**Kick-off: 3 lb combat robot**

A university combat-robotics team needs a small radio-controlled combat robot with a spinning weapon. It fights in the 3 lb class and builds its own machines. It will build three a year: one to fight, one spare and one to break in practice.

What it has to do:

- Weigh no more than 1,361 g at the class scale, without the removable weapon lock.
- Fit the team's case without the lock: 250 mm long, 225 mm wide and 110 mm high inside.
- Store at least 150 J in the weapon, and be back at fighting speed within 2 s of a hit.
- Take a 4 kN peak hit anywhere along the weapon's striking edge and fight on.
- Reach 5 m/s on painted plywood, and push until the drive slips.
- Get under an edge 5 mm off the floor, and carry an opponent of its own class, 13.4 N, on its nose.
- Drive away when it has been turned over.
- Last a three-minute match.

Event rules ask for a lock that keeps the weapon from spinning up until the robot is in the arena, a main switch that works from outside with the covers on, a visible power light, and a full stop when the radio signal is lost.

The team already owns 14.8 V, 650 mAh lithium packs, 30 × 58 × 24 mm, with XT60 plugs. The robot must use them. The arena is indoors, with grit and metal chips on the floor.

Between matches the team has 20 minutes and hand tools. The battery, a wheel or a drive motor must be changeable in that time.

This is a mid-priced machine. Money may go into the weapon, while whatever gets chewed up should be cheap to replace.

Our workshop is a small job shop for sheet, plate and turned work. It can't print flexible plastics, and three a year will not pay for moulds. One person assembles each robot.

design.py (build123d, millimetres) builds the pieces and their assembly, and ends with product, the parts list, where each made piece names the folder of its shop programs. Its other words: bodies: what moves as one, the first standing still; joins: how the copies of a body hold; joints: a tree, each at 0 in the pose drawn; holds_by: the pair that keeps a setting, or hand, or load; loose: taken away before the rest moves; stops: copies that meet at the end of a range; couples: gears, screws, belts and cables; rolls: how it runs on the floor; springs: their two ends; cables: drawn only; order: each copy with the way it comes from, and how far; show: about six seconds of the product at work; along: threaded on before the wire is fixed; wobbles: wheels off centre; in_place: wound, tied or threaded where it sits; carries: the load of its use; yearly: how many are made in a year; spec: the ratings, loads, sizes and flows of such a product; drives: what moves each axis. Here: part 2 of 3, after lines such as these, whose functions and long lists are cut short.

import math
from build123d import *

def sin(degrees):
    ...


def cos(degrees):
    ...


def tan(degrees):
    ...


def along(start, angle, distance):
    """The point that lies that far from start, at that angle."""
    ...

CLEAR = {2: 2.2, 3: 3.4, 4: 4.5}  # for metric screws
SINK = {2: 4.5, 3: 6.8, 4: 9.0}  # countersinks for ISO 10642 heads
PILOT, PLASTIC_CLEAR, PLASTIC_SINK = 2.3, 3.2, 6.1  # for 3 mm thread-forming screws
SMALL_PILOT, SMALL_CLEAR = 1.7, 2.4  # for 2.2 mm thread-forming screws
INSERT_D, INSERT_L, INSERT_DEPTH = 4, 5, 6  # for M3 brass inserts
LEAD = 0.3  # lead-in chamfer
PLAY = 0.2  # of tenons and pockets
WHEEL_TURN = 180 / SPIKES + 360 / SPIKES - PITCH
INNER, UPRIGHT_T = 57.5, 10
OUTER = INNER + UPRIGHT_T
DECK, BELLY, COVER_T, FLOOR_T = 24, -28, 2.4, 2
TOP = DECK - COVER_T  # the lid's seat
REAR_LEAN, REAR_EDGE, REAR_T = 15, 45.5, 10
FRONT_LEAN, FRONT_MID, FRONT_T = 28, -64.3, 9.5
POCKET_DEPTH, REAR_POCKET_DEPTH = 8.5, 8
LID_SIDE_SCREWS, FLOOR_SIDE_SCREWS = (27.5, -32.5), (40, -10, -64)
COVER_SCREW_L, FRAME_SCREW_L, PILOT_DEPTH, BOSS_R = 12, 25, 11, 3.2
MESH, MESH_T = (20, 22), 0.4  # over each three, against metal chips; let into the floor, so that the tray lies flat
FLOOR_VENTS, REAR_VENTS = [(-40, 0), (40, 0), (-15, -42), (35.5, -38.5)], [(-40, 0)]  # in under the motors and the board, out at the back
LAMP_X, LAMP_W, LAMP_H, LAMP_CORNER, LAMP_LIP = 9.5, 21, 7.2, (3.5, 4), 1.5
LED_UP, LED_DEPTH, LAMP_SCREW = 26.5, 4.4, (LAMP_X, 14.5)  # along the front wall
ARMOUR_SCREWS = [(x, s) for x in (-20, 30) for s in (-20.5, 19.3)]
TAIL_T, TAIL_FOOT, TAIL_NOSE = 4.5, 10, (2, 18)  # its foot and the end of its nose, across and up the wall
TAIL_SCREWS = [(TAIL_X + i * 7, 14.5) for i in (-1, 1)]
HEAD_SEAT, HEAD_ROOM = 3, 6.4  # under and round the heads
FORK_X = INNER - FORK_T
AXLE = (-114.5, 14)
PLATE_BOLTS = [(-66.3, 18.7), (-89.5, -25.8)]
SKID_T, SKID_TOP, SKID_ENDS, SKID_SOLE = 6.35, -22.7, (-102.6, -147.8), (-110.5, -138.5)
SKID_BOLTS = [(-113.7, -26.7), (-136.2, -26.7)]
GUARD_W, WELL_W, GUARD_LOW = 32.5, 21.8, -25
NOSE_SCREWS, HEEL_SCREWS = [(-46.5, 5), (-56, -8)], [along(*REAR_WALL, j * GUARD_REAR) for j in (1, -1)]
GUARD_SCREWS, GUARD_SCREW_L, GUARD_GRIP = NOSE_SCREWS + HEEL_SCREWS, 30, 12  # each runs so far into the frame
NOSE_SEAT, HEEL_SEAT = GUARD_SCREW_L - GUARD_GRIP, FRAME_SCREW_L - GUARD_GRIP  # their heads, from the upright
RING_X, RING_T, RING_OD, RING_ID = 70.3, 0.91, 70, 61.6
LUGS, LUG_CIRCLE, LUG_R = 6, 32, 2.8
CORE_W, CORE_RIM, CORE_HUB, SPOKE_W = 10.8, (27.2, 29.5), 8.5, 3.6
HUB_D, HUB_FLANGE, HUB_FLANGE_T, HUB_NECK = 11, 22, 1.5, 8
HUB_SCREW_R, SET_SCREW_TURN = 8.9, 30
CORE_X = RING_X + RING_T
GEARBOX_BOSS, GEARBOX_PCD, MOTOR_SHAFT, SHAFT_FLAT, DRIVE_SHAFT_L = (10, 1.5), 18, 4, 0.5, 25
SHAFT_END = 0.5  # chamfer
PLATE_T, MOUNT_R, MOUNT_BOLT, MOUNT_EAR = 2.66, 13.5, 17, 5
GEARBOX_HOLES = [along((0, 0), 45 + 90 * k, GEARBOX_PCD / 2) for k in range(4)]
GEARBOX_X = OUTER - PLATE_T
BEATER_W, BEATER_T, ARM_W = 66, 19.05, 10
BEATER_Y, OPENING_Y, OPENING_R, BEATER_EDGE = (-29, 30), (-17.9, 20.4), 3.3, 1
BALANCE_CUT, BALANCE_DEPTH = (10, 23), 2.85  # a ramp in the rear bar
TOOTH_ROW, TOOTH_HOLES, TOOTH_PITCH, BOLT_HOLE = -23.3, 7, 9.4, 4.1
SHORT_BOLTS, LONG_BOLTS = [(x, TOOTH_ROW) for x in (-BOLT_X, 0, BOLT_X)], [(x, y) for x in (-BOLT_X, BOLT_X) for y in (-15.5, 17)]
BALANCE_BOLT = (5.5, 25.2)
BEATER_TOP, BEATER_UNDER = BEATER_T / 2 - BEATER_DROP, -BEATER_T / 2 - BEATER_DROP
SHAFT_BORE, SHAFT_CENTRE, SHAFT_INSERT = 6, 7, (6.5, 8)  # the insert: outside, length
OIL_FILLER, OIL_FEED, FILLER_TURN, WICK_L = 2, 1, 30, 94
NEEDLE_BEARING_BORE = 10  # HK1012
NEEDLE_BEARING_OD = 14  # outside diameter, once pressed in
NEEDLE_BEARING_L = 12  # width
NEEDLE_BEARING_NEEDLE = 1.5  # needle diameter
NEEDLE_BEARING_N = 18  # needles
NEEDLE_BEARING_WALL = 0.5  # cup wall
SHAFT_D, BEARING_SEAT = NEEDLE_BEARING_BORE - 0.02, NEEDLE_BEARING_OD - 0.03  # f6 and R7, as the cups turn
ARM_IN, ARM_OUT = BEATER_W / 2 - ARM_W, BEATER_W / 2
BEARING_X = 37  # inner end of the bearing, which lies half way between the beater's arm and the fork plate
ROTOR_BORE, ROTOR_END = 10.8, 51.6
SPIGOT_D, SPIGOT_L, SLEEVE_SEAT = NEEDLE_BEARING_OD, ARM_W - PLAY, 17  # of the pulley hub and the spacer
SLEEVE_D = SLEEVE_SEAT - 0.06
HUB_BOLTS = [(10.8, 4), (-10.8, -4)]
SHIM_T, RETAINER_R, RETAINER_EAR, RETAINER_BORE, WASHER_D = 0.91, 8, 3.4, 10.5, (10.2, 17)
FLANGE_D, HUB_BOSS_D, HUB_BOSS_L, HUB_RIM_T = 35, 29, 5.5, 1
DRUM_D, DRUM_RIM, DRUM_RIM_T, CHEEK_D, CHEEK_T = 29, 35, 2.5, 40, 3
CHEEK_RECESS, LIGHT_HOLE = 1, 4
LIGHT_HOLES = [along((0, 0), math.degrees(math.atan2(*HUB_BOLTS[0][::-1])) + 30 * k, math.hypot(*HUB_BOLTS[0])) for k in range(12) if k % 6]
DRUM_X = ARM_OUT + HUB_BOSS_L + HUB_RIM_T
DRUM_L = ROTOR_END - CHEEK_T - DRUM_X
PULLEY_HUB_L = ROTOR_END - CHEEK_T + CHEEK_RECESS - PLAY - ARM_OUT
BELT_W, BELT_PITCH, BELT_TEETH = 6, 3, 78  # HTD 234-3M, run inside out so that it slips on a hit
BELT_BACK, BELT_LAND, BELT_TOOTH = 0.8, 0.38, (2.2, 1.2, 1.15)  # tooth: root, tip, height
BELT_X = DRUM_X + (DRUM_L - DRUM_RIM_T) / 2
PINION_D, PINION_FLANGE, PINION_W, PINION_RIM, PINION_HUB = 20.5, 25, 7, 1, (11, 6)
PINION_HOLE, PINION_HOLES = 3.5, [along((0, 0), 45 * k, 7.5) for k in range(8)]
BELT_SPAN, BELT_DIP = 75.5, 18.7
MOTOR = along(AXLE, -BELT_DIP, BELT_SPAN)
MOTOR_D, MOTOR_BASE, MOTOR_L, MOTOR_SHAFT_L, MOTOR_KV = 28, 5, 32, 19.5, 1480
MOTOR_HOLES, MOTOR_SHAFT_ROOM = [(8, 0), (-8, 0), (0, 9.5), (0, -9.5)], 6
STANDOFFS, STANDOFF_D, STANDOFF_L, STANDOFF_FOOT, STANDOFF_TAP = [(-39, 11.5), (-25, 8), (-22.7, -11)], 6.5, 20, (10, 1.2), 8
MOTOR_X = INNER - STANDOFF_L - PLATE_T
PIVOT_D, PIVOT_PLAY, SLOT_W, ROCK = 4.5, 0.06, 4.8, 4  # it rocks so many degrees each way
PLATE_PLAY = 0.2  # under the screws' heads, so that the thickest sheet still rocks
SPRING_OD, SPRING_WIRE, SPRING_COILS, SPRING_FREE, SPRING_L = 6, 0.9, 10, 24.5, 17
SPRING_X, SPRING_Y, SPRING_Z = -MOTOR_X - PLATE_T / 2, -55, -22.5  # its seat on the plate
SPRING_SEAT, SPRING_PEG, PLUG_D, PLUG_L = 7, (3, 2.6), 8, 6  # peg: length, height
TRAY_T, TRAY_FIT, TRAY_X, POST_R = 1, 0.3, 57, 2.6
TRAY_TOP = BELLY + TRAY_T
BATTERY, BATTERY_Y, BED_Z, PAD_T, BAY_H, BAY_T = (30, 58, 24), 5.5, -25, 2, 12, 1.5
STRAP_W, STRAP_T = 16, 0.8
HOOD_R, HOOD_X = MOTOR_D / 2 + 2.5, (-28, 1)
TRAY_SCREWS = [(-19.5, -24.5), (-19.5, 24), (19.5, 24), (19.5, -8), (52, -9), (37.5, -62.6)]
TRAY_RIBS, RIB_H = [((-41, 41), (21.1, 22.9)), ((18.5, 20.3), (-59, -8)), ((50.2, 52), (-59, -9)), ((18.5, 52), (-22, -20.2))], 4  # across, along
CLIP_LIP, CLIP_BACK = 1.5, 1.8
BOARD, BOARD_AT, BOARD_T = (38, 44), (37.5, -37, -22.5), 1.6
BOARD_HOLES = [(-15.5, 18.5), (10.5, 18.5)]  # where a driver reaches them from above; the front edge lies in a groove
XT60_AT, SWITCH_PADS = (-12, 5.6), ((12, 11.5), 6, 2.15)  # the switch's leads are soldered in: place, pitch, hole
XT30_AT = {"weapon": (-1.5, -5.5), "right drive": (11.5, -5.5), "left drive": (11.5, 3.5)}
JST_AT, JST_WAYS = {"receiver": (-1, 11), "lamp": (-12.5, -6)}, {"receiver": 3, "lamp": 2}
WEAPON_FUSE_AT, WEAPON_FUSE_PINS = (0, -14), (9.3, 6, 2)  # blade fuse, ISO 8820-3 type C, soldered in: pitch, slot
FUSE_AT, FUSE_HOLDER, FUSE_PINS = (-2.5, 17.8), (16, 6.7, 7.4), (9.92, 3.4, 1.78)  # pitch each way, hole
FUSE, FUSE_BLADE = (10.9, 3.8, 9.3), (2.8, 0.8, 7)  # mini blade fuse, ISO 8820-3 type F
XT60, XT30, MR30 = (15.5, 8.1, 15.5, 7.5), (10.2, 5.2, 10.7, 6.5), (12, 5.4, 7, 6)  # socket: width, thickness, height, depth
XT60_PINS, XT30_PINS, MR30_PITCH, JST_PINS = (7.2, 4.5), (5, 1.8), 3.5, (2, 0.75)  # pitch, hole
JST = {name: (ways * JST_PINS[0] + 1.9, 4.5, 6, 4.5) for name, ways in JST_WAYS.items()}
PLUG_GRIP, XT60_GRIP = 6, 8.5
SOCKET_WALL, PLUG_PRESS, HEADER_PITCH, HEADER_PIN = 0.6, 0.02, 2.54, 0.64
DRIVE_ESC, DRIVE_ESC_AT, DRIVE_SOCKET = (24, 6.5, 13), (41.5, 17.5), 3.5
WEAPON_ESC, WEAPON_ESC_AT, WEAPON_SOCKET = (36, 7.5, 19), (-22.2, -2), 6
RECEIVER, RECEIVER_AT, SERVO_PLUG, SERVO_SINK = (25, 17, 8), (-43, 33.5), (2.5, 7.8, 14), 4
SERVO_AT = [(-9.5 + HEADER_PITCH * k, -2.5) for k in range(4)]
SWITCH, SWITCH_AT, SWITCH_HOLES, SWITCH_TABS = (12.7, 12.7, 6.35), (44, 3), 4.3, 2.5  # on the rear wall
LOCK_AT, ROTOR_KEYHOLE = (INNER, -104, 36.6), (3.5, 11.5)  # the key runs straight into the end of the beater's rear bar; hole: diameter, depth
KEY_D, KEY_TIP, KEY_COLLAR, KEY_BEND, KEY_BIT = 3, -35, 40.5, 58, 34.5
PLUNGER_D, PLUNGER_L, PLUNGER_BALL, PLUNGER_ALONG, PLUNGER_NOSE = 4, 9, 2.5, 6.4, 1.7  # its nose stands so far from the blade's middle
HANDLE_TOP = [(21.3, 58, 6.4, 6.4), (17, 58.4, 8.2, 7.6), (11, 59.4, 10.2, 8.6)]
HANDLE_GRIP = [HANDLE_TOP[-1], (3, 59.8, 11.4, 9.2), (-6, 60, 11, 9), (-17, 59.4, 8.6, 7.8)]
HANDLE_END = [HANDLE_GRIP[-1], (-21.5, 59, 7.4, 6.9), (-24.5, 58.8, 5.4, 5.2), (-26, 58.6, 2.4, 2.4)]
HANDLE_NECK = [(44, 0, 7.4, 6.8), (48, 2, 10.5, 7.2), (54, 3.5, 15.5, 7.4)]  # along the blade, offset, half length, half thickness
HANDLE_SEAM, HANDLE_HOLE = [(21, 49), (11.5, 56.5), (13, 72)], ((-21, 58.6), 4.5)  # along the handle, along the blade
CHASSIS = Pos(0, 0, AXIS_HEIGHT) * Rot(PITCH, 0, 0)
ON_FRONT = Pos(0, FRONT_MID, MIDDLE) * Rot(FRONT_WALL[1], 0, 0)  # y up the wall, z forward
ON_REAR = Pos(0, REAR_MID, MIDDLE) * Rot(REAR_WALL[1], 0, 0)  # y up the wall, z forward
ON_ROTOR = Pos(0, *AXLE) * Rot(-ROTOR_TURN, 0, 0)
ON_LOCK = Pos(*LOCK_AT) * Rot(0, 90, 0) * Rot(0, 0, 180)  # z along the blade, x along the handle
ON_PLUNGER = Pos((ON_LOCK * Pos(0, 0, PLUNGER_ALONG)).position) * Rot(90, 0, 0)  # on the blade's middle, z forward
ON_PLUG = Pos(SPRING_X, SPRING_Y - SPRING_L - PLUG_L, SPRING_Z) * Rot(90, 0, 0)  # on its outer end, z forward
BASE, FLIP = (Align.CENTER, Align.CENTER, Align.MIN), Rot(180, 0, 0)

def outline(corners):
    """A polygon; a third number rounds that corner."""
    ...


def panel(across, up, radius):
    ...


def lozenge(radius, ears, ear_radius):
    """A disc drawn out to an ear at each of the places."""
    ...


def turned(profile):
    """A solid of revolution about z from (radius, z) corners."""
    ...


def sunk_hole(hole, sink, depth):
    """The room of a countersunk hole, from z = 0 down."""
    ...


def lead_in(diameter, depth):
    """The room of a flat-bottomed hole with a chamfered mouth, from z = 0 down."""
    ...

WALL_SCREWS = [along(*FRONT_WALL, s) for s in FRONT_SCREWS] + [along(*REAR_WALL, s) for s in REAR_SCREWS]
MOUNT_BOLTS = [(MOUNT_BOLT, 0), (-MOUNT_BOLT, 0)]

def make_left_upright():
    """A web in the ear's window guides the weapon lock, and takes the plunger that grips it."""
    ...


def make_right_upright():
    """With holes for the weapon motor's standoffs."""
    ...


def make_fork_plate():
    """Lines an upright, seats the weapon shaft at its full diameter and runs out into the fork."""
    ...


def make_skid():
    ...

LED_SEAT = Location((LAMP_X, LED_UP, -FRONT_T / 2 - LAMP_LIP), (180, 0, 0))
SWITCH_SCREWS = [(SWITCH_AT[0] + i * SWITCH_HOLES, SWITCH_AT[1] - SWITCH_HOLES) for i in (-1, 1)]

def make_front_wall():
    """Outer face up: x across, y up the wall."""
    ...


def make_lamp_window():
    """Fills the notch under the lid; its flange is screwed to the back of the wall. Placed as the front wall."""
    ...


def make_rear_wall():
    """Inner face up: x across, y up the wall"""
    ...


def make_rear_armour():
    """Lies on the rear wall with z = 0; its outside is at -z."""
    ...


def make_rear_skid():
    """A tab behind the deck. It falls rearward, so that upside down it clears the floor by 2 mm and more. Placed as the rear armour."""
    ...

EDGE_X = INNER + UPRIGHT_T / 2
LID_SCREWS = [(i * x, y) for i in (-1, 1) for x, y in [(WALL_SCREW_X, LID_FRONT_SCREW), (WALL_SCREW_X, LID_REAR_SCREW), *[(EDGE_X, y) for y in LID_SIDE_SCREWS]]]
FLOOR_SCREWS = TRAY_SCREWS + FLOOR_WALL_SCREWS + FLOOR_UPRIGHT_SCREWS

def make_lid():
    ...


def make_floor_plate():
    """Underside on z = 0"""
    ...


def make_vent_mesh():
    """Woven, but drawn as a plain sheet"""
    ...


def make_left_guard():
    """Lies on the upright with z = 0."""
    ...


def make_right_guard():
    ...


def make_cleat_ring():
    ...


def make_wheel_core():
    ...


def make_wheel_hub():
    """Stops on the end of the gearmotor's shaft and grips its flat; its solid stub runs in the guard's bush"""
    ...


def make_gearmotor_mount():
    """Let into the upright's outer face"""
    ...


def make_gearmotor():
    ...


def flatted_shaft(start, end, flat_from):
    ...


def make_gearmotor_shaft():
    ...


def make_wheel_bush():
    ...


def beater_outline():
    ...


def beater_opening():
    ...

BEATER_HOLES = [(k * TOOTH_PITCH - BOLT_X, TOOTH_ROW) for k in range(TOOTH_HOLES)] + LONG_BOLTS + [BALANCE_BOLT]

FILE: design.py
def make_beater():
    with BuildPart() as beater:
        extrude(Pos(0, 0, BEATER_UNDER) * beater_outline(), BEATER_T)
        extrude(beater_opening(), BEATER_T, both=True, mode=Mode.SUBTRACT)
        ramp = outline([(BALANCE_CUT[0], BEATER_TOP), (BALANCE_CUT[1] - BALANCE_DEPTH, BEATER_TOP - BALANCE_DEPTH), (BALANCE_CUT[1], BEATER_TOP - BALANCE_DEPTH), (BALANCE_CUT[1], BEATER_TOP)])
        extrude(Plane.XZ * ramp, -BEATER_Y[1], mode=Mode.SUBTRACT)
        with Locations(ON_ROTOR.inverse() * ON_LOCK * Pos(0, 0, ARM_OUT - INNER)):
            add(lead_in(*ROTOR_KEYHOLE), mode=Mode.SUBTRACT)  # for the weapon lock
        with Locations(*BEATER_HOLES):
            Hole(BOLT_HOLE / 2)
        with Locations(*[Location((i * ARM_OUT, 0, 0), (0, 90 * i, 0)) for i in (-1, 1)]):
            add(sunk_hole(BEARING_SEAT, BEARING_SEAT + 2 * LEAD, ARM_OUT), mode=Mode.SUBTRACT)
        with Locations(Plane.YZ):
            with Locations(*HUB_BOLTS):
                Hole(PLASTIC_CLEAR / 2)
    return beater.part


OIL_FEEDS = [i * (BEARING_X + NEEDLE_BEARING_L / 2) for i in (-1, 1)]


def make_weapon_shaft():
    """Seated in both fork plates, between the uprights; the needles run on its ground case.

    Its bore holds the bearings' oil; a pin in the filler hole keeps it from turning while its screws are worked."""
    with BuildPart() as shaft:
        Cylinder(SHAFT_D / 2, 2 * INNER)
        chamfer(shaft.edges().filter_by(GeomType.CIRCLE), SHAFT_END)
        Hole(SHAFT_BORE / 2)
        with Locations((0, 0, INNER), Location((0, 0, -INNER), (180, 0, 0))):
            add(sunk_hole(SHAFT_BORE, SHAFT_CENTRE, 1), mode=Mode.SUBTRACT)
        with Locations(Rot(0, 0, FILLER_TURN) * Rot(0, 90, 0)):
            Cylinder(OIL_FILLER / 2, SHAFT_D, align=BASE, mode=Mode.SUBTRACT)
        with Locations(*[Pos(0, 0, z) * Rot(0, 90, 0) for z in OIL_FEEDS]):  # rearward, where neither belt nor blows press the needles
            Cylinder(OIL_FEED / 2, SHAFT_D, align=BASE, mode=Mode.SUBTRACT)
    return shaft.part


def make_oil_wick():
    with BuildPart() as wick:
        Cylinder(SHAFT_BORE / 2, WICK_L)
    return wick.part


def make_shaft_insert():
    """M4 inside; it cuts its own thread in the shaft's soft end."""
    radius, length = SHAFT_INSERT[0] / 2, SHAFT_INSERT[1]
    return turned([(2, 0), (radius, 0), (radius, 2 - length), (radius - 2 * LEAD, -length), (2, -length)])


def make_retainer():
    """Closes the bore of a bearing sleeve against grit, and bears the nuts."""
    with BuildPart() as retainer:
        extrude(lozenge(RETAINER_R, HUB_BOLTS, RETAINER_EAR), SHIM_T)
        Hole(RETAINER_BORE / 2)
        with Locations(*HUB_BOLTS):
            Hole(CLEAR[3] / 2)
    return retainer.part


def make_thrust_washer():
    with BuildPart() as washer:
        Cylinder(WASHER_D[1] / 2, SHIM_T, align=BASE)
        Hole(WASHER_D[0] / 2)
    return washer.part


SEAT_FLOOR = BEARING_X - ARM_OUT - 0.1


def bearing_sleeve(length):
    """The profile that pulley hub and spacer share: the sleeve's end, the bearing's seat, and the spigot that is pressed into the beater."""
    sleeve, seat, spigot = SLEEVE_D / 2, BEARING_SEAT / 2, SPIGOT_D / 2
    return [(sleeve, length - LEAD), (sleeve - LEAD, length), (seat + LEAD, length), (seat, length - LEAD), (seat, SEAT_FLOOR), (ROTOR_BORE / 2, SEAT_FLOOR),
            (ROTOR_BORE / 2, -SPIGOT_L), (spigot - LEAD, -SPIGOT_L), (spigot, LEAD - SPIGOT_L), (spigot, 0)]


def make_rotor_spacer():
    """Carries the left bearing close to the fork plate, and takes the end thrust"""
    return turned([(SLEEVE_D / 2, 0), *bearing_sleeve(ROTOR_END - ARM_OUT)])


def make_pulley_hub():
    """Carries the right bearing under the belt, and centres drum and cheek."""
    rim = HUB_BOSS_L + HUB_RIM_T
    with BuildPart() as hub:
        add(turned([(HUB_BOSS_D / 2, 0), (HUB_BOSS_D / 2, HUB_BOSS_L), (FLANGE_D / 2, HUB_BOSS_L), (FLANGE_D / 2, rim), (SLEEVE_D / 2, rim), *bearing_sleeve(PULLEY_HUB_L)]))
        with Locations(*HUB_BOLTS):
            Hole(PLASTIC_CLEAR / 2)
        with Locations(*LIGHT_HOLES):
            Hole(LIGHT_HOLE / 2)
    return hub.part


def make_pulley_drum():
    """Smooth, so that the belt's back can slip on it."""
    rim, bore = DRUM_L - DRUM_RIM_T, SLEEVE_SEAT / 2
    with BuildPart() as drum:
        add(turned([(bore + LEAD, 0), (DRUM_D / 2, 0), (DRUM_D / 2, rim), (DRUM_RIM / 2, rim), (DRUM_RIM / 2, DRUM_L), (bore, DRUM_L), (bore, LEAD)]))
        with Locations(*HUB_BOLTS):
            Hole(PLASTIC_CLEAR / 2)
        with Locations(*LIGHT_HOLES):
            Hole(LIGHT_HOLE / 2)
    return drum.part


def make_pulley_cheek():
    with BuildPart() as cheek:
        add(turned([(ROTOR_BORE / 2, CHEEK_T), (CHEEK_D / 2, CHEEK_T), (CHEEK_D / 2, LEAD), (CHEEK_D / 2 - LEAD, 0), (SLEEVE_SEAT / 2, 0), (SLEEVE_SEAT / 2, CHEEK_RECESS), (ROTOR_BORE / 2, CHEEK_RECESS)]))
        with Locations(*[(*at, CHEEK_T) for at in HUB_BOLTS]):
            add(sunk_hole(PLASTIC_CLEAR, SINK[3], CHEEK_T), mode=Mode.SUBTRACT)
    return cheek.part


PINION_L = PINION_W + 2 * PINION_RIM
PINION_X = BELT_X - PINION_L / 2
PINION_SCREW = PINION_L + PINION_HUB[1] / 2


def make_motor_pulley():
    """Smooth and flanged"""
    hub, end = PINION_HUB[0] / 2, PINION_L + PINION_HUB[1]
    with BuildPart() as pulley:
        add(turned([(MOTOR_SHAFT / 2 + LEAD, 0), (PINION_FLANGE / 2, 0), (PINION_FLANGE / 2, PINION_RIM), (PINION_D / 2, PINION_RIM), (PINION_D / 2, PINION_L - PINION_RIM), (PINION_FLANGE / 2, PINION_L - PINION_RIM),
                    (PINION_FLANGE / 2, PINION_L), (hub, PINION_L), (hub, end - LEAD), (hub - LEAD, end), (MOTOR_SHAFT / 2, end), (MOTOR_SHAFT / 2, LEAD)]))
        with Locations(Pos(0, 0, PINION_SCREW) * Rot(0, 90, 0)):
            Cylinder(1.5, hub, align=BASE, mode=Mode.SUBTRACT)  # M3
        with Locations(*PINION_HOLES):
            Hole(PINION_HOLE / 2)
    return pulley.part


PIVOT, *GUIDES = [(y - MOTOR[0], z - MOTOR[1]) for y, z in STANDOFFS]


def make_motor_plate():
    """Rocks on one standoff and is guided by two. The pivot lies on the side of the belt's pulling run, so that the load tightens the belt"""
    seat, foot = SPRING_Y - MOTOR[0], SPRING_Z - MOTOR[1]
    with BuildPart() as plate:
        with BuildSketch():
            add(lozenge(MOTOR_D / 2, [PIVOT, *GUIDES], MOUNT_EAR + 0.5))
            add(panel((seat, 0), (foot - SPRING_SEAT / 2, 0), 0.5))
            add(panel((seat - SPRING_PEG[0], 0), (foot - SPRING_PEG[1] / 2, foot + SPRING_PEG[1] / 2), 1))
            for y, z in GUIDES:
                travel, slope = 2 * math.dist(PIVOT, (y, z)) * tan(ROCK), math.degrees(math.atan2(z - PIVOT[1], y - PIVOT[0])) + 90
                with Locations((y, z)):
                    SlotCenterToCenter(travel, 2 * MOUNT_EAR, rotation=slope)
                    SlotCenterToCenter(travel, SLOT_W, rotation=slope, mode=Mode.SUBTRACT)
        extrude(amount=PLATE_T)
        with Locations((*PIVOT, 0)):
            Hole(PIVOT_D / 2)  # reamed
        Hole(MOTOR_SHAFT_ROOM / 2)
        with Locations(*[Location((*at, 0), (180, 0, 0)) for at in MOTOR_HOLES]):
            add(sunk_hole(CLEAR[3], SINK[3], PLATE_T), mode=Mode.SUBTRACT)
    return plate.part


def make_weapon_stator():
    with BuildPart() as stator:
        add(turned([(MOTOR_SHAFT / 2 + 0.02, 0), (MOTOR_D / 2 - LEAD, 0), (MOTOR_D / 2, -LEAD), (MOTOR_D / 2, -MOTOR_BASE), (11, -MOTOR_BASE), (11, 4 - MOTOR_L), (MOTOR_SHAFT / 2 + 0.02, 4 - MOTOR_L)]))
        with Locations(*MOTOR_HOLES):
            Hole(1.5, 4)  # M3
    return stator.part


def make_weapon_bell():
    with BuildPart() as bell:
        add(turned([(0, -MOTOR_L), (MOTOR_D / 2 - 2, -MOTOR_L), (MOTOR_D / 2, 2 - MOTOR_L), (MOTOR_D / 2, -MOTOR_BASE - 0.5), (11.4, -MOTOR_BASE - 0.5), (11.4, 3.8 - MOTOR_L), (0, 3.8 - MOTOR_L)]))
        with PolarLocations(7.5, 5):
            Hole(2.2)  # air holes
        add(flatted_shaft(1 - MOTOR_L, MOTOR_SHAFT_L, 8))
    return bell.part


STANDOFF_END = STANDOFF_L + PLATE_T + PLATE_PLAY


def make_standoff():
    """Stands on a wide foot; its screw seats on the spigot and leaves the motor plate free"""
    (foot, foot_t), body, spigot = STANDOFF_FOOT, STANDOFF_D / 2, (PIVOT_D - PIVOT_PLAY) / 2
    with BuildPart() as standoff:
        add(turned([(1.25, 0), (foot / 2, 0), (foot / 2, foot_t), (body, foot_t), (body, STANDOFF_L), (spigot, STANDOFF_L), (spigot, STANDOFF_END - LEAD), (spigot - LEAD, STANDOFF_END), (1.25, STANDOFF_END)]))
        with Locations((0, 0, STANDOFF_END), FLIP):
            Hole(1.5, STANDOFF_TAP)  # M3
    return standoff.part


def make_belt_spring():
    """5 N/mm, 38 N as fitted"""
    with BuildPart() as spring:
        Cylinder(SPRING_OD / 2, SPRING_L, align=BASE)
        Hole(SPRING_OD / 2 - SPRING_WIRE)
    return spring.part


def make_needle_bearing_cup():
    with BuildPart() as cup:
        Cylinder(NEEDLE_BEARING_OD / 2, NEEDLE_BEARING_L)
        fillet(cup.edges().filter_by(GeomType.CIRCLE), 0.8 * NEEDLE_BEARING_WALL)  # drawn and rolled over
        Cylinder(NEEDLE_BEARING_OD / 2 - NEEDLE_BEARING_WALL, NEEDLE_BEARING_L - 2 * NEEDLE_BEARING_WALL, mode=Mode.SUBTRACT)
        Cylinder(NEEDLE_BEARING_BORE / 2 + 0.2 * NEEDLE_BEARING_NEEDLE, NEEDLE_BEARING_L, mode=Mode.SUBTRACT)  # the lips keep the cage in
    return Pos(0, 0, NEEDLE_BEARING_L / 2) * cup.part


def make_needle_bearing_needles():
    middle, room = (NEEDLE_BEARING_BORE + NEEDLE_BEARING_NEEDLE) / 2, NEEDLE_BEARING_L - 2 * NEEDLE_BEARING_WALL
    with BuildPart() as needles:
        Cylinder(middle + 0.25 * NEEDLE_BEARING_NEEDLE, room - 0.2)  # the cage
        Cylinder(middle - 0.2 * NEEDLE_BEARING_NEEDLE, room, mode=Mode.SUBTRACT)
        with PolarLocations(middle, NEEDLE_BEARING_N):
            Cylinder(NEEDLE_BEARING_NEEDLE / 2 - 0.01, room - 0.4 * NEEDLE_BEARING_NEEDLE - 0.6)
    return Pos(0, 0, NEEDLE_BEARING_L / 2) * needles.part


def make_belt():
    """Round the drum at the origin and the motor's pulley on +x, teeth outward."""
    big, small, body = DRUM_D / 2, PINION_D / 2, BELT_BACK + BELT_LAND
    touch = math.degrees(math.acos((big - small) / BELT_SPAN))
    run, wraps = BELT_SPAN * sin(touch), (math.radians(360 - 2 * touch) * (big + BELT_BACK), math.radians(2 * touch) * (small + BELT_BACK))
    teeth = []
    for k in range(BELT_TEETH):
        s = k * (2 * run + sum(wraps)) / BELT_TEETH
        if s < wraps[0]:
            angle = touch + (360 - 2 * touch) * s / wraps[0]
            at = along((0, 0), angle, big + body)
        elif s < wraps[0] + run:
            angle, at = -touch, along(along((0, 0), -touch, big + body), 90 - touch, s - wraps[0])
        elif s < sum(wraps) + run:
            angle = -touch + 2 * touch * (s - wraps[0] - run) / wraps[1]
            at = along((BELT_SPAN, 0), angle, small + body)
        else:
            angle, at = touch, along(along((BELT_SPAN, 0), touch, small + body), 90 + touch, s - sum(wraps) - run)
        teeth.append(Location(at, angle))
    root, tip, height = BELT_TOOTH
    with BuildPart() as belt:
        with BuildSketch():
            add(lozenge(big + body, [(BELT_SPAN, 0)], small + body))
            with Locations(*teeth):
                Polygon((-0.2, -root / 2), (height, -tip / 2), (height, tip / 2), (-0.2, root / 2), align=None)
            add(lozenge(big, [(BELT_SPAN, 0)], small), mode=Mode.SUBTRACT)
        extrude(amount=BELT_W / 2, both=True)
    return belt.part


# Electrics

ESC_BAYS = [((i * DRIVE_ESC_AT[0], DRIVE_ESC_AT[1]), DRIVE_ESC[:2]) for i in (-1, 1)] + [(WEAPON_ESC_AT, WEAPON_ESC[1::-1]), (RECEIVER_AT, RECEIVER[:2])]
BOARD_POSTS = [(BOARD_AT[0] + x, BOARD_AT[1] + y) for x, y in BOARD_HOLES]
BOARD_LEFT, BOARD_FRONT = BOARD_AT[0] - BOARD[0] / 2, BOARD_AT[1] - BOARD[1] / 2
TRAY_OUTLINE = [(HOOD_X[0], -28), (BOARD_LEFT, -28, 4), (BOARD_LEFT, BOARD_FRONT), (53, BOARD_FRONT), (53, -9), (49, -9), (49, -15, 2), (29, -15, 6), (29, 12, 6), (TRAY_X, 12), (TRAY_X, 23),
                (29, 23), (17, 36), (-29, 36), (-29, 43.6), (-TRAY_X, 43.6), (-TRAY_X, 12), (HOOD_X[0], 12, 3)]
TRAY_WINDOWS = [((22, 48.5), (-55, -22)), ((-12, 12), (-20.5, -6.5)), ((-12, 12), (17.5, 31.5)), ((-51, -35), (29, 38))]


def make_tray():
    """Holds battery, board, controllers and receiver, and hoods the weapon motor."""
    back, lip, groove = BOARD_FRONT - TRAY_FIT, BOARD_FRONT + CLIP_LIP, BOARD_AT[2] + BOARD_T + TRAY_FIT
    with BuildPart() as tray:
        extrude(Pos(0, 0, BELLY) * outline(TRAY_OUTLINE), TRAY_T)
        for across, down in TRAY_RIBS:
            extrude(Pos(0, 0, BELLY) * panel(across, down, 0), RIB_H)
        for at, (length, width), height, wall, bed in [((0, BATTERY_Y), BATTERY[:2], BAY_H, BAY_T, BED_Z), *[(*bay, 4, TRAY_T, TRAY_TOP) for bay in ESC_BAYS]]:
            with Locations((*at, BELLY)):
                Box(length + 2 * (TRAY_FIT + wall), width + 2 * (TRAY_FIT + wall), height, align=BASE)
            with Locations((*at, bed)):
                Box(length + 2 * TRAY_FIT, width + 2 * TRAY_FIT, height, align=BASE, mode=Mode.SUBTRACT)
        with BuildSketch(Plane.YZ.offset(HOOD_X[0])):  # the hood
            with Locations(MOTOR):
                Circle(HOOD_R + TRAY_T)
            add(panel((MOTOR[0], MOTOR[0] + HOOD_R + TRAY_T), (BELLY, MOTOR[1]), 0))
            add(panel((MOTOR[0] - 10, 0), (BELLY, DECK), 0), mode=Mode.INTERSECT)
        extrude(amount=HOOD_X[1] - HOOD_X[0])
        with BuildSketch(Plane.YZ.offset(HOOD_X[0])):
            with Locations(MOTOR):
                Circle(HOOD_R)
            add(panel((MOTOR[0] - HOOD_R, MOTOR[0] + HOOD_R), (BELLY, MOTOR[1]), 0))
        extrude(amount=HOOD_X[1] - HOOD_X[0] - TRAY_T, mode=Mode.SUBTRACT)
        for across, down in TRAY_WINDOWS:
            extrude(Pos(0, 0, BELLY) * panel(across, down, 3), BED_Z - BELLY, mode=Mode.SUBTRACT)
        with Locations((0, BATTERY_Y, BELLY)):  # the strap's way
            Box(BATTERY[0], STRAP_W + 2, TRAY_T + TRAY_FIT, align=BASE, mode=Mode.SUBTRACT)
            with GridLocations(BATTERY[0] + TRAY_FIT + BAY_T, 0, 2, 1):
                Box(TRAY_FIT + BAY_T, STRAP_W + 2, BAY_H, align=BASE, mode=Mode.SUBTRACT)
        with BuildSketch(Plane.YZ.offset(BOARD_LEFT)):  # the board's groove
            add(panel((back - CLIP_BACK, lip), (BELLY, groove + CLIP_LIP), 0))
            add(panel((back, lip), (BOARD_AT[2], groove), 0), mode=Mode.SUBTRACT)
        extrude(amount=BOARD[0])
        with Locations(*[(*at, BELLY) for at in TRAY_SCREWS]):
            Cylinder(BOSS_R, PILOT_DEPTH, align=BASE)
            Cylinder(PILOT / 2, PILOT_DEPTH, align=BASE, mode=Mode.SUBTRACT)
        with Locations(*[(*at, BELLY) for at in BOARD_POSTS]):
            Cylinder(POST_R, BOARD_AT[2] - BELLY, align=BASE)
            Cylinder(SMALL_PILOT / 2, BOARD_AT[2] - BELLY, align=BASE, mode=Mode.SUBTRACT)
    return tray.part


def make_battery_pad():
    with BuildPart() as pad:
        extrude(panel((-BATTERY[0] / 2, BATTERY[0] / 2), (-BATTERY[1] / 2, BATTERY[1] / 2), 2), PAD_T)
    return pad.part


def sleeved(size, radius):
    """A block in shrink sleeve, standing on z = 0."""
    with BuildPart(mode=Mode.PRIVATE) as block:
        Box(*size, align=BASE)
        fillet(block.edges(), radius)
    return block.part


def make_battery():
    return sleeved(BATTERY, 2)


def make_strap():
    """As a closed band, without its buckle and overlap"""
    low, high = BELLY + TRAY_T + TRAY_FIT, BED_Z + PAD_T + BATTERY[2]
    with BuildPart() as strap:
        for more, mode in ((STRAP_T, Mode.ADD), (0, Mode.SUBTRACT)):
            x = BATTERY[0] / 2 + more
            extrude(Plane.XZ * outline([(-x, low - more, more), (x, low - more, more), (x, high + more, 2 + more), (-x, high + more, 2 + more)]), STRAP_W / 2, both=True, mode=mode)
    return strap.part


def make_power_board():
    with BuildPart() as board:
        with BuildSketch():
            Rectangle(*BOARD)
            with Locations(*BOARD_HOLES):
                Circle(SMALL_CLEAR / 2, mode=Mode.SUBTRACT)
            for place, ways, (pitch, hole) in [(Location(XT60_AT, 90), 2, XT60_PINS), (SWITCH_PADS[0], 2, SWITCH_PADS[1:]), *[(at, 2, XT30_PINS) for at in XT30_AT.values()],
                                               *[(at, JST_WAYS[name], JST_PINS) for name, at in JST_AT.items()]]:
                with Locations(place):
                    with GridLocations(pitch, 0, ways, 1):
                        Circle(hole / 2, mode=Mode.SUBTRACT)
            with Locations(WEAPON_FUSE_AT):
                with GridLocations(WEAPON_FUSE_PINS[0], 0, 2, 1):
                    SlotOverall(*WEAPON_FUSE_PINS[1:], mode=Mode.SUBTRACT)
            with Locations(FUSE_AT):
                with GridLocations(*FUSE_PINS[:2], 2, 2):
                    Circle(FUSE_PINS[2] / 2, mode=Mode.SUBTRACT)
        extrude(amount=BOARD_T)
    return board.part


def make_fuse_holder():
    with BuildPart() as holder:
        Box(*FUSE_HOLDER, align=BASE)
        with Locations((0, 0, FUSE_HOLDER[2] - FUSE_BLADE[2] - PLAY)):
            with GridLocations(FUSE[0] - FUSE_BLADE[0], 0, 2, 1):
                Box(FUSE_BLADE[0] + PLAY, FUSE_BLADE[1] - PLUG_PRESS, FUSE_HOLDER[2], align=BASE, mode=Mode.SUBTRACT)
        with GridLocations(*FUSE_PINS[:2], 2, 2):
            Cylinder(FUSE_PINS[2] / 2 - 0.08, BOARD_T + 1, align=(Align.CENTER, Align.CENTER, Align.MAX))
    return holder.part


def make_fuse():
    """z = 0 lies on its holder."""
    with BuildPart() as fuse:
        with GridLocations(FUSE[0] - FUSE_BLADE[0], 0, 2, 1):
            Box(*FUSE_BLADE, align=(Align.CENTER, Align.CENTER, Align.MAX))
        chamfer(fuse.edges().group_by(Axis.Z)[0], LEAD)
        Box(*FUSE, align=BASE)
    return fuse.part


def keyed(size, less=0):
    """A connector's outline: two corners are cut, so that it fits one way only."""
    x, y = size[0] / 2 - less, size[1] / 2 - less
    return outline([(x, -y), (x, y), (y / 2 - x, y), (-x, y / 2), (-x, -y / 2), (y / 2 - x, -y)])


def make_socket(size, pins=None, ways=2):
    with BuildPart() as socket:
        extrude(keyed(size), size[2])
        extrude(Pos(0, 0, size[2]) * keyed(size, SOCKET_WALL), -size[3], mode=Mode.SUBTRACT)
        if pins:
            with GridLocations(pins[0], 0, ways, 1):
                Cylinder(pins[1] / 2 - 0.08, BOARD_T + 1, align=(Align.CENTER, Align.CENTER, Align.MAX))
    return socket.part


def make_plug(size, grip=PLUG_GRIP):
    """z = 0 lies on its socket's rim."""
    with BuildPart() as plug:
        extrude(keyed(size, SOCKET_WALL - PLUG_PRESS), 0.2 - size[3])
        chamfer(plug.edges().group_by(Axis.Z)[0], LEAD)
        extrude(keyed(size), grip)
    return plug.part


def make_controller(size, socket_x):
    with BuildPart() as controller:
        add(sleeved(size, 0.5))
        with Locations((socket_x, 0, size[2])):
            add(make_socket(MR30))
    return controller.part


def make_receiver():
    with BuildPart() as receiver:
        add(sleeved(RECEIVER, 0.8))
        with Locations(*[(*at, RECEIVER[2] - SERVO_SINK) for at in SERVO_AT]):
            Box(HEADER_PITCH + PLAY, SERVO_PLUG[1] + PLAY, SERVO_SINK, align=BASE, mode=Mode.SUBTRACT)
            with GridLocations(0, HEADER_PITCH, 1, 3):
                Box(HEADER_PIN, HEADER_PIN, SERVO_SINK, align=BASE)
    return receiver.part


def make_servo_plug():
    with BuildPart() as plug:
        Box(*SERVO_PLUG, align=BASE)
        chamfer(plug.edges().group_by(Axis.Z)[0], LEAD)
        with GridLocations(0, HEADER_PITCH, 1, 3):
            Box(HEADER_PIN - PLUG_PRESS, HEADER_PIN - PLUG_PRESS, SERVO_SINK + 1, align=BASE, mode=Mode.SUBTRACT)
    return plug.part


def make_switch():
    """A screw closes it against its copper terminals; the key comes through the wall that it stands on."""
    with BuildPart() as switch:
        Box(*SWITCH, align=BASE)
        with Locations(*[(i * SWITCH_TABS, SWITCH[1] / 2, SWITCH[2] / 2) for i in (-1, 1)]):
            Box(3, 6, 0.8)
        with Locations(*[(x - SWITCH_AT[0], y - SWITCH_AT[1]) for x, y in SWITCH_SCREWS]):
            Hole(SMALL_CLEAR / 2)
        with BuildSketch():
            RegularPolygon(1.2, 6, major_radius=False)
        extrude(amount=3, mode=Mode.SUBTRACT)
    return switch.part


def make_lamp():
    with BuildPart() as lamp:
        add(turned([(0, 0), (1.9, 0), (1.9, 1), (1.5, 1), (1.5, 5.16, 1.45), (0, 5.16)]))
        Box(3, 0.5, 4, align=(Align.CENTER, Align.CENTER, Align.MAX))
    return lamp.part


# Weapon lock

def make_key_blade():
    with BuildPart() as blade:
        with BuildLine(Plane.XZ) as path:
            FilletPolyline((0, KEY_TIP), (0, KEY_BEND), (KEY_BIT, KEY_BEND), radius=KEY_D)
        with BuildSketch(Plane.XY.offset(KEY_TIP)):
            RegularPolygon(KEY_D / 2, 6)
        sweep(path=path.line)
    return blade.part

def make_plunger():
    """Its nose is on z = 0."""
    with BuildPart() as body:
        Cylinder(PLUNGER_D / 2, PLUNGER_L, align=(Align.CENTER, Align.CENTER, Align.MAX))
        chamfer(body.edges().filter_by(GeomType.CIRCLE), LEAD)
        Hole(PLUNGER_BALL / 2 + 0.02, 0.6 * PLUNGER_L)  # for the ball and its spring
        with Locations((0, 0, -PLUNGER_L)):
            Box(PLUNGER_D, 0.6, 1.4, mode=Mode.SUBTRACT)  # for the driver
    return body.part


def make_plunger_ball():
    with BuildPart() as ball:
        Sphere(PLUNGER_BALL / 2)
    return ball.part


def handle_loft(rows):
    with BuildPart(mode=Mode.PRIVATE) as body:
        for x, z, deep, thick in rows:
            with BuildSketch(Plane.YZ.offset(x)):
                with Locations((0, z)):
                    Ellipse(thick, deep)
        loft()
    return body.part


def handle_spine():
    """The hard core inside the soft grip."""
    with BuildPart(mode=Mode.PRIVATE) as spine:
        with Locations(((HANDLE_TOP[-1][0] + HANDLE_END[0][0]) / 2, 0, KEY_BEND)):
            Cylinder(5, HANDLE_TOP[-1][0] - HANDLE_END[0][0] + 2, rotation=(0, 90, 0))
        with Locations((0, 0, KEY_COLLAR + 1)):
            Cylinder(4, KEY_BEND - KEY_COLLAR - 1, align=BASE)
    return spine.part


def grip_zone():
    """The stretch of the handle that the soft grip covers."""
    end = HANDLE_END[0][0]
    with BuildPart(mode=Mode.PRIVATE) as zone:
        extrude(Plane.XZ * outline([(end, KEY_COLLAR), (HANDLE_SEAM[0][0], KEY_COLLAR), *HANDLE_SEAM, (end, HANDLE_SEAM[-1][1])]), KEY_BEND, both=True)
    return zone.part


def make_key_handle():
    """With a hole to hang it by."""
    (x, z), hole = HANDLE_HOLE
    with BuildPart() as handle:
        add(handle_loft(HANDLE_TOP))
        add(grip_zone(), mode=Mode.SUBTRACT)
        add(handle_spine())
        add(handle_loft(HANDLE_END))
        add(turned([(0, KEY_COLLAR), (6.2, KEY_COLLAR, 1.2), (6.8, HANDLE_NECK[0][0]), (0, HANDLE_NECK[0][0])]))
        add(make_key_blade(), mode=Mode.SUBTRACT)
        with Locations((x, 0, z)):
            Cylinder(hole / 2, KEY_BEND, rotation=(90, 0, 0), mode=Mode.SUBTRACT)
    return handle.part


def make_key_grip():
    with BuildPart() as grip:
        for z, x, long, thick in HANDLE_NECK:
            with BuildSketch(Plane.XY.offset(z)):
                with Locations((x, 0)):
                    Ellipse(long, thick)
        loft()
        add(handle_loft(HANDLE_TOP))
        add(handle_loft(HANDLE_GRIP))
        add(grip_zone(), mode=Mode.INTERSECT)
        add(handle_spine(), mode=Mode.SUBTRACT)
        add(make_key_blade(), mode=Mode.SUBTRACT)
    return grip.part


# Screws and nuts: the origin is on the face that bears, or flush with it, and the shank points to -z

def make_screw(d, length, head, key, point=0):
    """head: its (radius, z) corners from the shank to the top; key: the socket across flats; point: the length of a thread-forming tip."""
    tip = [(0.1 * d, -length), (d / 2, point - length)] if point else [(0.39 * d, -length), (d / 2, 0.11 * d - length)]
    with BuildPart() as screw:
        add(turned([(0, -length), *tip, *head, (0, head[-1][1])]))
        with BuildSketch(Plane.XY.offset(head[-1][1])):
            RegularPolygon(key / 2, 6, major_radius=False)
        extrude(amount=-0.42 * d, mode=Mode.SUBTRACT)
    return screw.part


def make_countersunk_screw(d, length):
    return make_screw(d, length, [(d / 2, -0.62 * d), (1.12 * d, 0)], 0.63 * d)


def make_button_screw(d, length):
    return make_screw(d, length, [(d / 2, 0), (0.95 * d, 0), (0.95 * d, 0.32 * d, 0.3 * d), (0.45 * d, 0.55 * d)], 0.63 * d)


def make_pan_screw(d, length, head, point=0):
    return make_screw(d, length, [(d / 2, 0), (head / 2, 0), (head / 2, 0.8 * d, 0.4 * d)], 0.6 * d, point)


def make_plastic_screw(length):
    return make_screw(3, length, [(1.5, -1.5), (3, 0)], 1.9, 3.6)


def make_flanged_screw(d, length):
    return make_screw(d, length, [(d / 2, 0), (1.15 * d, 0), (1.15 * d, 0.2 * d), (0.87 * d, 0.2 * d), (0.8 * d, 0.4 * d, 0.3 * d), (0.45 * d, 0.55 * d)], 0.63 * d)


def make_set_screw(d, length):
    return make_screw(d, length, [(d / 2, 0)], d / 2)


def make_lid_insert():
    return turned([(1.5, 0), (INSERT_D / 2, 0), (INSERT_D / 2, -INSERT_L), (1.5, -INSERT_L)])


def make_nut(d, flats, height, collar=0):
    corner, bevel = flats / 2 / cos(30), flats / 16
    with BuildPart() as nut:
        with BuildSketch():
            RegularPolygon(flats / 2, 6, major_radius=False)
        extrude(amount=height)
        add(turned([(0, 0), (flats / 2, 0), (corner + 0.05, bevel), (corner + 0.05, height - bevel), (flats / 2, height), (0, height)]), mode=Mode.INTERSECT)
        if collar:
            add(turned([(0, height), (0.47 * flats, height), (0.47 * flats, height + collar, 0.4 * collar), (0, height + collar)]))
        Hole(d / 2)
    return nut.part


# Places

def across(x, y=0, z=0, way=1, turn=0):
    """A place whose z runs across the robot, to the left (way 1) or right (-1); its x is turned up from rearward."""
    return Plane(origin=(x, y, z), x_dir=(0, cos(turn), sin(turn)), z_dir=(way, 0, 0)).location


def outward(i, x, y=0, z=0, turn=0):
    """The same on side i, with z pointing away from the middle."""
    return CHASSIS * across(i * x, y, z, i, turn)


def inward(i, x, y=0, z=0, turn=0):
    return CHASSIS * across(i * x, y, z, -i, turn)


def on_wheel(i, x, turn=0, radius=0, way=1):
    return CHASSIS * across(i * x, *along((0, 0), WHEEL_TURN + turn, radius), i * way, WHEEL_TURN + turn)


def on_pulley(x):
    """For the pulley's pieces, which lie the other way round from the beater's holes."""
    return CHASSIS * ON_ROTOR * across(-x, way=-1, turn=2 * math.degrees(math.atan2(HUB_BOLTS[0][1], HUB_BOLTS[0][0])))


def on_board(at, z=0):
    return CHASSIS * Pos(*BOARD_AT) * Pos(*at, BOARD_T + z)


SIDES = (-1, 1)  # right, left
ROTOR, FRONT, REAR = CHASSIS * ON_ROTOR, CHASSIS * ON_FRONT, CHASSIS * ON_REAR
BEHIND = REAR * Pos(0, 0, -REAR_T / 2)
PINION_TURN = 90
DRIVE_ESCS = [CHASSIS * Pos(i * DRIVE_ESC_AT[0], DRIVE_ESC_AT[1], TRAY_TOP) * Rot(0, 0, 90 - 90 * i) for i in SIDES]
WEAPON_ESC_PLACE = CHASSIS * Pos(*WEAPON_ESC_AT, TRAY_TOP) * Rot(0, 0, 90)
MOTOR_SOCKETS = [place * Pos(DRIVE_SOCKET, 0, DRIVE_ESC[2] + MR30[2]) for place in DRIVE_ESCS] + [WEAPON_ESC_PLACE * Pos(WEAPON_SOCKET, 0, WEAPON_ESC[2] + MR30[2])]

if __name__ == "__main__":
    fork_plate, skid, ring, core, hub, mount = make_fork_plate(), make_skid(), make_cleat_ring(), make_wheel_core(), make_wheel_hub(), make_gearmotor_mount()
    gearmotor, gearmotor_shaft, bush, standoff = make_gearmotor(), make_gearmotor_shaft(), make_wheel_bush(), make_standoff()
    cup, needles, retainer, washer = make_needle_bearing_cup(), make_needle_bearing_needles(), make_retainer(), make_thrust_washer()
    nut4, nut3, nut2, set_screw = make_nut(4, 7, 3.2, 1.8), make_nut(3, 5.5, 2.4, 1.6), make_nut(2, 4, 1.6, 0.6), make_set_screw(3, 4)
    plate_screw, skid_screw, short_bolt, long_bolt = make_countersunk_screw(4, 20), make_button_screw(4, 16), make_button_screw(4, 30), make_button_screw(4, 35)
    frame_screw, cover_screw, armour_screw = make_plastic_screw(FRAME_SCREW_L), make_plastic_screw(COVER_SCREW_L), make_pan_screw(2.9, 9.5, 5.5, 2.3)
    guard_screw, lid_screw, lid_insert, shaft_insert = make_plastic_screw(GUARD_SCREW_L), make_countersunk_screw(3, 8), make_lid_insert(), make_shaft_insert()
    hub_screw, board_screw, switch_screw = make_pan_screw(2.2, 9.5, 4.2, 1.8), make_pan_screw(2.2, 6.5, 4.2, 1.8), make_pan_screw(2.2, 13, 4.2, 1.8)
    ring_screw, gearbox_screw, mount_screw, motor_screw = make_pan_screw(2, 18, 4), make_countersunk_screw(2, 6), make_countersunk_screw(3, 16), make_countersunk_screw(3, 6)
    tension_screw, retainer_screw, pulley_screw = make_flanged_screw(3, 6), make_button_screw(3, 20), make_countersunk_screw(3, 35)
    xt30_socket, xt30_plug, motor_plug = make_socket(XT30, XT30_PINS), make_plug(XT30), make_plug(MR30)
    drive_controller, servo_plug, mesh = make_controller(DRIVE_ESC, DRIVE_SOCKET), make_servo_plug(), make_vent_mesh()
    assembly = Compound(children=[
        CHASSIS * Pos(0, 0, BELLY - FLOOR_T) * make_floor_plate(),  # Floor plate-1
        CHASSIS * across(-INNER) * make_right_upright(),  # Right upright-1
        CHASSIS * across(INNER) * make_left_upright(),  # Left upright-1
        FRONT * make_front_wall(),  # Front wall-1
        REAR * make_rear_wall(),  # Rear wall-1
        CHASSIS * Pos(0, 0, TOP) * make_lid(),  # Lid-1
        *[place * mesh for place in (*[CHASSIS * Pos(*at, BELLY - MESH_T) for at in FLOOR_VENTS], *[REAR * Pos(*at, REAR_T / 2 - REAR_POCKET_DEPTH) for at in REAR_VENTS])],  # Vent mesh
        BEHIND * make_rear_armour(),  # Rear armour-1
        BEHIND * make_rear_skid(),  # Rear skid-1
        CHASSIS * across(-OUTER) * make_right_guard(),  # Right guard-1
        CHASSIS * across(OUTER) * make_left_guard(),  # Left guard-1
        *[CHASSIS * across(x) * fork_plate for x in (-INNER, FORK_X)],  # Fork plate
        *[CHASSIS * across(x) * skid for x in (-INNER - SKID_T, INNER)],  # Skid
        *[outward(i, OUTER, *at) * plate_screw for i in SIDES for at in (*PLATE_BOLTS, AXLE)],  # Plate screw
        *[outward(i, INNER + SKID_T, *at) * skid_screw for i in SIDES for at in SKID_BOLTS],  # Skid screw
        *[inward(i, FORK_X, *at) * nut4 for i in SIDES for at in (*PLATE_BOLTS, *SKID_BOLTS)],  # Fork nut
        *[outward(i, OUTER, *at) * frame_screw for i in SIDES for at in WALL_SCREWS],  # Wall screw
        *[CHASSIS * Pos(*at, TOP) * lid_insert for at in LID_SCREWS],  # Lid insert
        *[CHASSIS * Pos(*at, DECK) * lid_screw for at in LID_SCREWS],  # Lid screw
        *[CHASSIS * Pos(*at, BELLY - FLOOR_T) * FLIP * cover_screw for at in FLOOR_SCREWS],  # Floor screw
        *[outward(i, OUTER + NOSE_SEAT, *at) * guard_screw for i in SIDES for at in NOSE_SCREWS],  # Guard screw
        *[outward(i, OUTER + HEEL_SEAT, *at) * frame_screw for i in SIDES for at in HEEL_SCREWS],  # Heel screw
        *[BEHIND * Pos(*at, -HEAD_SEAT) * FLIP * armour_screw for at in ARMOUR_SCREWS],  # Armour screw
        *[BEHIND * Pos(*at, -TAIL_T) * FLIP * cover_screw for at in TAIL_SCREWS],  # Tail screw
        *[outward(i, GEARBOX_X, turn=90 - 90 * i) * mount for i in SIDES],  # Gearmotor mount
        *[outward(i, GEARBOX_X) * gearmotor for i in SIDES],  # Gearmotor
        *[on_wheel(i, GEARBOX_X, i * SET_SCREW_TURN) * gearmotor_shaft for i in SIDES],  # Gearmotor shaft
        *[outward(i, OUTER, *at) * gearbox_screw for i in SIDES for at in GEARBOX_HOLES],  # Gearbox screw
        *[outward(i, OUTER, *at) * mount_screw for i in SIDES for at in MOUNT_BOLTS],  # Mount screw
        *[inward(i, INNER, *at) * nut3 for i in SIDES for at in MOUNT_BOLTS],  # Mount nut
        *[on_wheel(i, CORE_X) * core for i in SIDES],  # Wheel core
        *[on_wheel(i, CORE_X) * hub for i in SIDES],  # Wheel hub
        *[on_wheel(i, x) * ring for i in SIDES for x in (RING_X, CORE_X + CORE_W)],  # Cleat ring
        *[on_wheel(i, RING_X, 360 / LUGS * k, LUG_CIRCLE, -1) * ring_screw for i in SIDES for k in range(LUGS)],  # Ring screw
        *[on_wheel(i, CORE_X + CORE_W + RING_T, 360 / LUGS * k, LUG_CIRCLE) * nut2 for i in SIDES for k in range(LUGS)],  # Ring nut
        *[on_wheel(i, CORE_X + CORE_W + HUB_FLANGE_T, 120 * k, HUB_SCREW_R) * hub_screw for i in SIDES for k in range(3)],  # Hub screw
        *[on_wheel(i, CORE_X + CORE_W / 2, i * SET_SCREW_TURN, HUB_D / 2) * Rot(0, 90, 0) * set_screw for i in SIDES],  # Wheel set screw
        *[inward(i, OUTER + WELL_W) * bush for i in SIDES],  # Wheel bush
        CHASSIS * across(0, *AXLE) * make_weapon_shaft(),  # Weapon shaft-1
        CHASSIS * across(0, *AXLE) * make_oil_wick(),  # Oil wick-1
        *[outward(i, INNER, *AXLE) * shaft_insert for i in SIDES],  # Shaft insert
        *[inward(i, FORK_X, *AXLE) * washer for i in SIDES],  # Thrust washer
        ROTOR * make_beater(),  # Beater-1
        *[outward(i, BEARING_X, *AXLE) * cup for i in SIDES],  # Bearing cup
        *[outward(i, BEARING_X, *AXLE) * needles for i in SIDES],  # Bearing needles
        *[ROTOR * across(x) * retainer for x in (-ARM_IN, ARM_IN - SHIM_T)],  # Retainer
        outward(1, ARM_OUT, *AXLE) * make_rotor_spacer(),  # Rotor spacer-1
        on_pulley(ARM_OUT) * make_pulley_hub(),  # Pulley hub-1
        on_pulley(DRUM_X) * make_pulley_drum(),  # Pulley drum-1
        on_pulley(DRUM_X + DRUM_L) * make_pulley_cheek(),  # Pulley cheek-1
        *[ROTOR * across(-ROTOR_END, *at, -1) * pulley_screw for at in HUB_BOLTS],  # Pulley screw
        *[ROTOR * across(ARM_OUT, *at) * retainer_screw for at in HUB_BOLTS],  # Retainer screw
        *[ROTOR * across(i * (ARM_IN - SHIM_T), *at, -i) * nut3 for i in SIDES for at in HUB_BOLTS],  # Retainer nut
        *[ROTOR * Pos(*at, BEATER_UNDER) * FLIP * short_bolt for at in (*SHORT_BOLTS, BALANCE_BOLT)],  # Short bolt
        *[ROTOR * Pos(*at, BEATER_UNDER) * FLIP * long_bolt for at in LONG_BOLTS],  # Long bolt
        *[ROTOR * Pos(*at, BEATER_TOP) * nut4 for at in (*SHORT_BOLTS, BALANCE_BOLT, *LONG_BOLTS)],  # Rotor nut
        ROTOR * Pos(*BALANCE_BOLT, BEATER_TOP + 5) * nut4,  # Balance nut-1
        CHASSIS * across(-BELT_X, *AXLE, turn=-BELT_DIP) * make_belt(),  # Belt-1
        *[inward(-1, INNER, *at) * standoff for at in STANDOFFS],  # Standoff
        *[outward(-1, OUTER, *at) * mount_screw for at in STANDOFFS],  # Standoff screw
        inward(-1, MOTOR_X + PLATE_T, *MOTOR) * make_motor_plate(),  # Motor plate-1
        *[inward(-1, INNER - STANDOFF_END, *at) * tension_screw for at in STANDOFFS],  # Tension screw
        CHASSIS * Pos(SPRING_X, SPRING_Y, SPRING_Z) * Rot(90, 0, 0) * make_belt_spring(),  # Belt spring-1
        CHASSIS * ON_PLUG * make_set_screw(PLUG_D, PLUG_L),  # Spring plug-1
        outward(-1, MOTOR_X, *MOTOR) * make_weapon_stator(),  # Weapon stator-1
        outward(-1, MOTOR_X, *MOTOR, PINION_TURN) * make_weapon_bell(),  # Weapon bell-1
        *[outward(-1, MOTOR_X + PLATE_T, MOTOR[0] + y, MOTOR[1] + z) * motor_screw for y, z in MOTOR_HOLES],  # Motor screw
        outward(-1, PINION_X, *MOTOR, PINION_TURN) * make_motor_pulley(),  # Motor pulley-1
        outward(-1, PINION_X + PINION_SCREW, *MOTOR, PINION_TURN) * Pos(PINION_HUB[0] / 2, 0, 0) * Rot(0, 90, 0) * set_screw,  # Pulley set screw-1
        CHASSIS * make_tray(),  # Tray-1
        CHASSIS * Pos(0, BATTERY_Y, BED_Z) * make_battery_pad(),  # Battery pad-1
        CHASSIS * Pos(0, BATTERY_Y, BED_Z + PAD_T) * make_battery(),  # Battery-1
        CHASSIS * Pos(0, BATTERY_Y, 0) * make_strap(),  # Strap-1
        CHASSIS * Pos(*BOARD_AT) * make_power_board(),  # Power board-1
        *[on_board(at) * board_screw for at in BOARD_HOLES],  # Board screw
        on_board(FUSE_AT) * make_fuse_holder(),  # Fuse holder-1
        on_board(FUSE_AT, FUSE_HOLDER[2]) * make_fuse(),  # Fuse-1
        *[on_board(at) * xt30_socket for at in XT30_AT.values()],  # Power socket
        *[on_board(at, XT30[2]) * xt30_plug for at in XT30_AT.values()],  # Power plug
        on_board(XT60_AT) * Rot(0, 0, 90) * make_socket(XT60, XT60_PINS),  # Battery socket-1
        on_board(XT60_AT, XT60[2]) * Rot(0, 0, 90) * make_plug(XT60, XT60_GRIP),  # Battery plug-1
        on_board(JST_AT["lamp"]) * make_socket(JST["lamp"], JST_PINS),  # Small socket-1
        on_board(JST_AT["lamp"], JST["lamp"][2]) * make_plug(JST["lamp"]),  # Small plug-1
        on_board(JST_AT["receiver"]) * make_socket(JST["receiver"], JST_PINS, JST_WAYS["receiver"]),  # Receiver socket-1
        on_board(JST_AT["receiver"], JST["receiver"][2]) * make_plug(JST["receiver"]),  # Receiver plug-1
        *[place * drive_controller for place in DRIVE_ESCS],  # Drive controller
        WEAPON_ESC_PLACE * make_controller(WEAPON_ESC, WEAPON_SOCKET),  # Weapon controller-1
        *[place * motor_plug for place in MOTOR_SOCKETS],  # Motor plug
        CHASSIS * Pos(*RECEIVER_AT, TRAY_TOP) * make_receiver(),  # Receiver-1
        *[CHASSIS * Pos(*RECEIVER_AT, TRAY_TOP) * Pos(*at, RECEIVER[2] - SERVO_SINK) * servo_plug for at in SERVO_AT],  # Servo plug
        REAR * Pos(*SWITCH_AT, REAR_T / 2) * make_switch(),  # Power switch-1
        *[REAR * Pos(*at, REAR_T / 2 + SWITCH[2]) * switch_screw for at in SWITCH_SCREWS],  # Switch screw
        FRONT * make_lamp_window(),  # Lamp window-1
        FRONT * Pos(*LAMP_SCREW, -FRONT_T / 2 - LAMP_LIP) * FLIP * board_screw,  # Lamp screw-1
        FRONT * LED_SEAT * Pos(0, 0, 1) * FLIP * make_lamp(),  # Lamp-1
        CHASSIS * ON_PLUNGER * Pos(0, 0, -PLUNGER_NOSE) * make_plunger(),  # Lock plunger-1
        CHASSIS * ON_PLUNGER * Pos(0, 0, -(KEY_D * cos(30) + PLUNGER_BALL) / 2) * make_plunger_ball(),  # Plunger ball-1
        CHASSIS * ON_LOCK * make_key_blade(),  # Lock blade-1
        CHASSIS * ON_LOCK * make_key_handle(),  # Lock handle-1
        CHASSIS * ON_LOCK * make_key_grip(),  # Lock grip-1
    ])


def point(x, y, z):
    """A place on the chassis, in the product's frame."""
    return list((CHASSIS * Pos(x, y, z)).position)


def way(x, y, z, frame=CHASSIS):
    return list(((frame * Pos(x, y, z)).position - frame.position).normalized())


def copies(name, first, last):
    return [f"{name}-{k}" for k in range(first, last + 1)]


def put(names, source, travel=30):
    return {"put": names.split(", ") if isinstance(names, str) else names, "from": source, "travel": travel}


def tapped(d, pitch, start, end):
    return {"male": False, "d": d, "pitch": pitch, "from": list(start), "to": list(end)}


def made(folder, material, finish):
    return {"folder": folder, "material": material, "finish": finish}


def unit(name, material, finish, grams, **more):
    return {"bought": name, "material": material, "finish": finish, "grams": grams, **more}


def lead(d, colour, *corners):
    """A wire through these corners of the chassis, bent to a little over three diameters."""
    corners = [Vector(c) for c in corners]
    ways = [(b - a).normalized() for a, b in zip(corners, corners[1:])]
    stops = [(corners[0], ways[0])]
    for corner, before, after in zip(corners[1:], ways, ways[1:]):
        back = 3.2 * d * tan(before.get_angle(after) / 2)
        stops += [(corner - before * back, before), (corner + after * back, after)]
    stops.append((corners[-1], ways[-1]))
    return {"d": d, "finish": f"{colour} rubber", "through": [["frame", point(*at), way(*to)] for at, to in stops]}


def inserts(*places):
    return put([f"Lid insert-{LID_SCREWS.index(at) + 1}" for at in places], UP, 15)


def floor_step(places):
    return put([f"Floor screw-{FLOOR_SCREWS.index(at) + 1}" for at in places], DOWN, 15)


def wheel_body(k):
    return [f"Gearmotor shaft-{k}", f"Wheel core-{k}", f"Wheel hub-{k}", f"Wheel set screw-{k}", *copies("Cleat ring", 2 * k - 1, 2 * k),
            *copies("Ring screw", 6 * k - 5, 6 * k), *copies("Ring nut", 6 * k - 5, 6 * k), *copies("Hub screw", 3 * k - 2, 3 * k)]


def side_steps(i, k, name):
    """An upright with its fork, skid and gearmotor."""
    out, back = [i, 0, 0], [-i, 0, 0]
    return [{"put": [f"{name} upright-1"]}, inserts(*[(i * EDGE_X, y) for y in LID_SIDE_SCREWS]),
            {"group": f"{name} drive", "steps": [{"put": [f"Gearmotor mount-{k}"]}, put(f"Gearmotor-{k}, Gearmotor shaft-{k}", back, 45), put(copies("Gearbox screw", 4 * k - 3, 4 * k), out)]},
            # The motor's plug goes through the hole first, and its leads lie in the notch
            put(f"@{name} drive", out, 45), put(copies("Mount screw", 2 * k - 1, 2 * k), out), put(copies("Mount nut", 2 * k - 1, 2 * k), back),
            put(f"Fork plate-{k}", back), put(copies("Plate screw", 3 * k - 2, 3 * k - 1), out), put(f"Skid-{k}", out), put(copies("Skid screw", 2 * k - 1, 2 * k), out),
            put(copies("Fork nut", 4 * k - 3, 4 * k), back)]
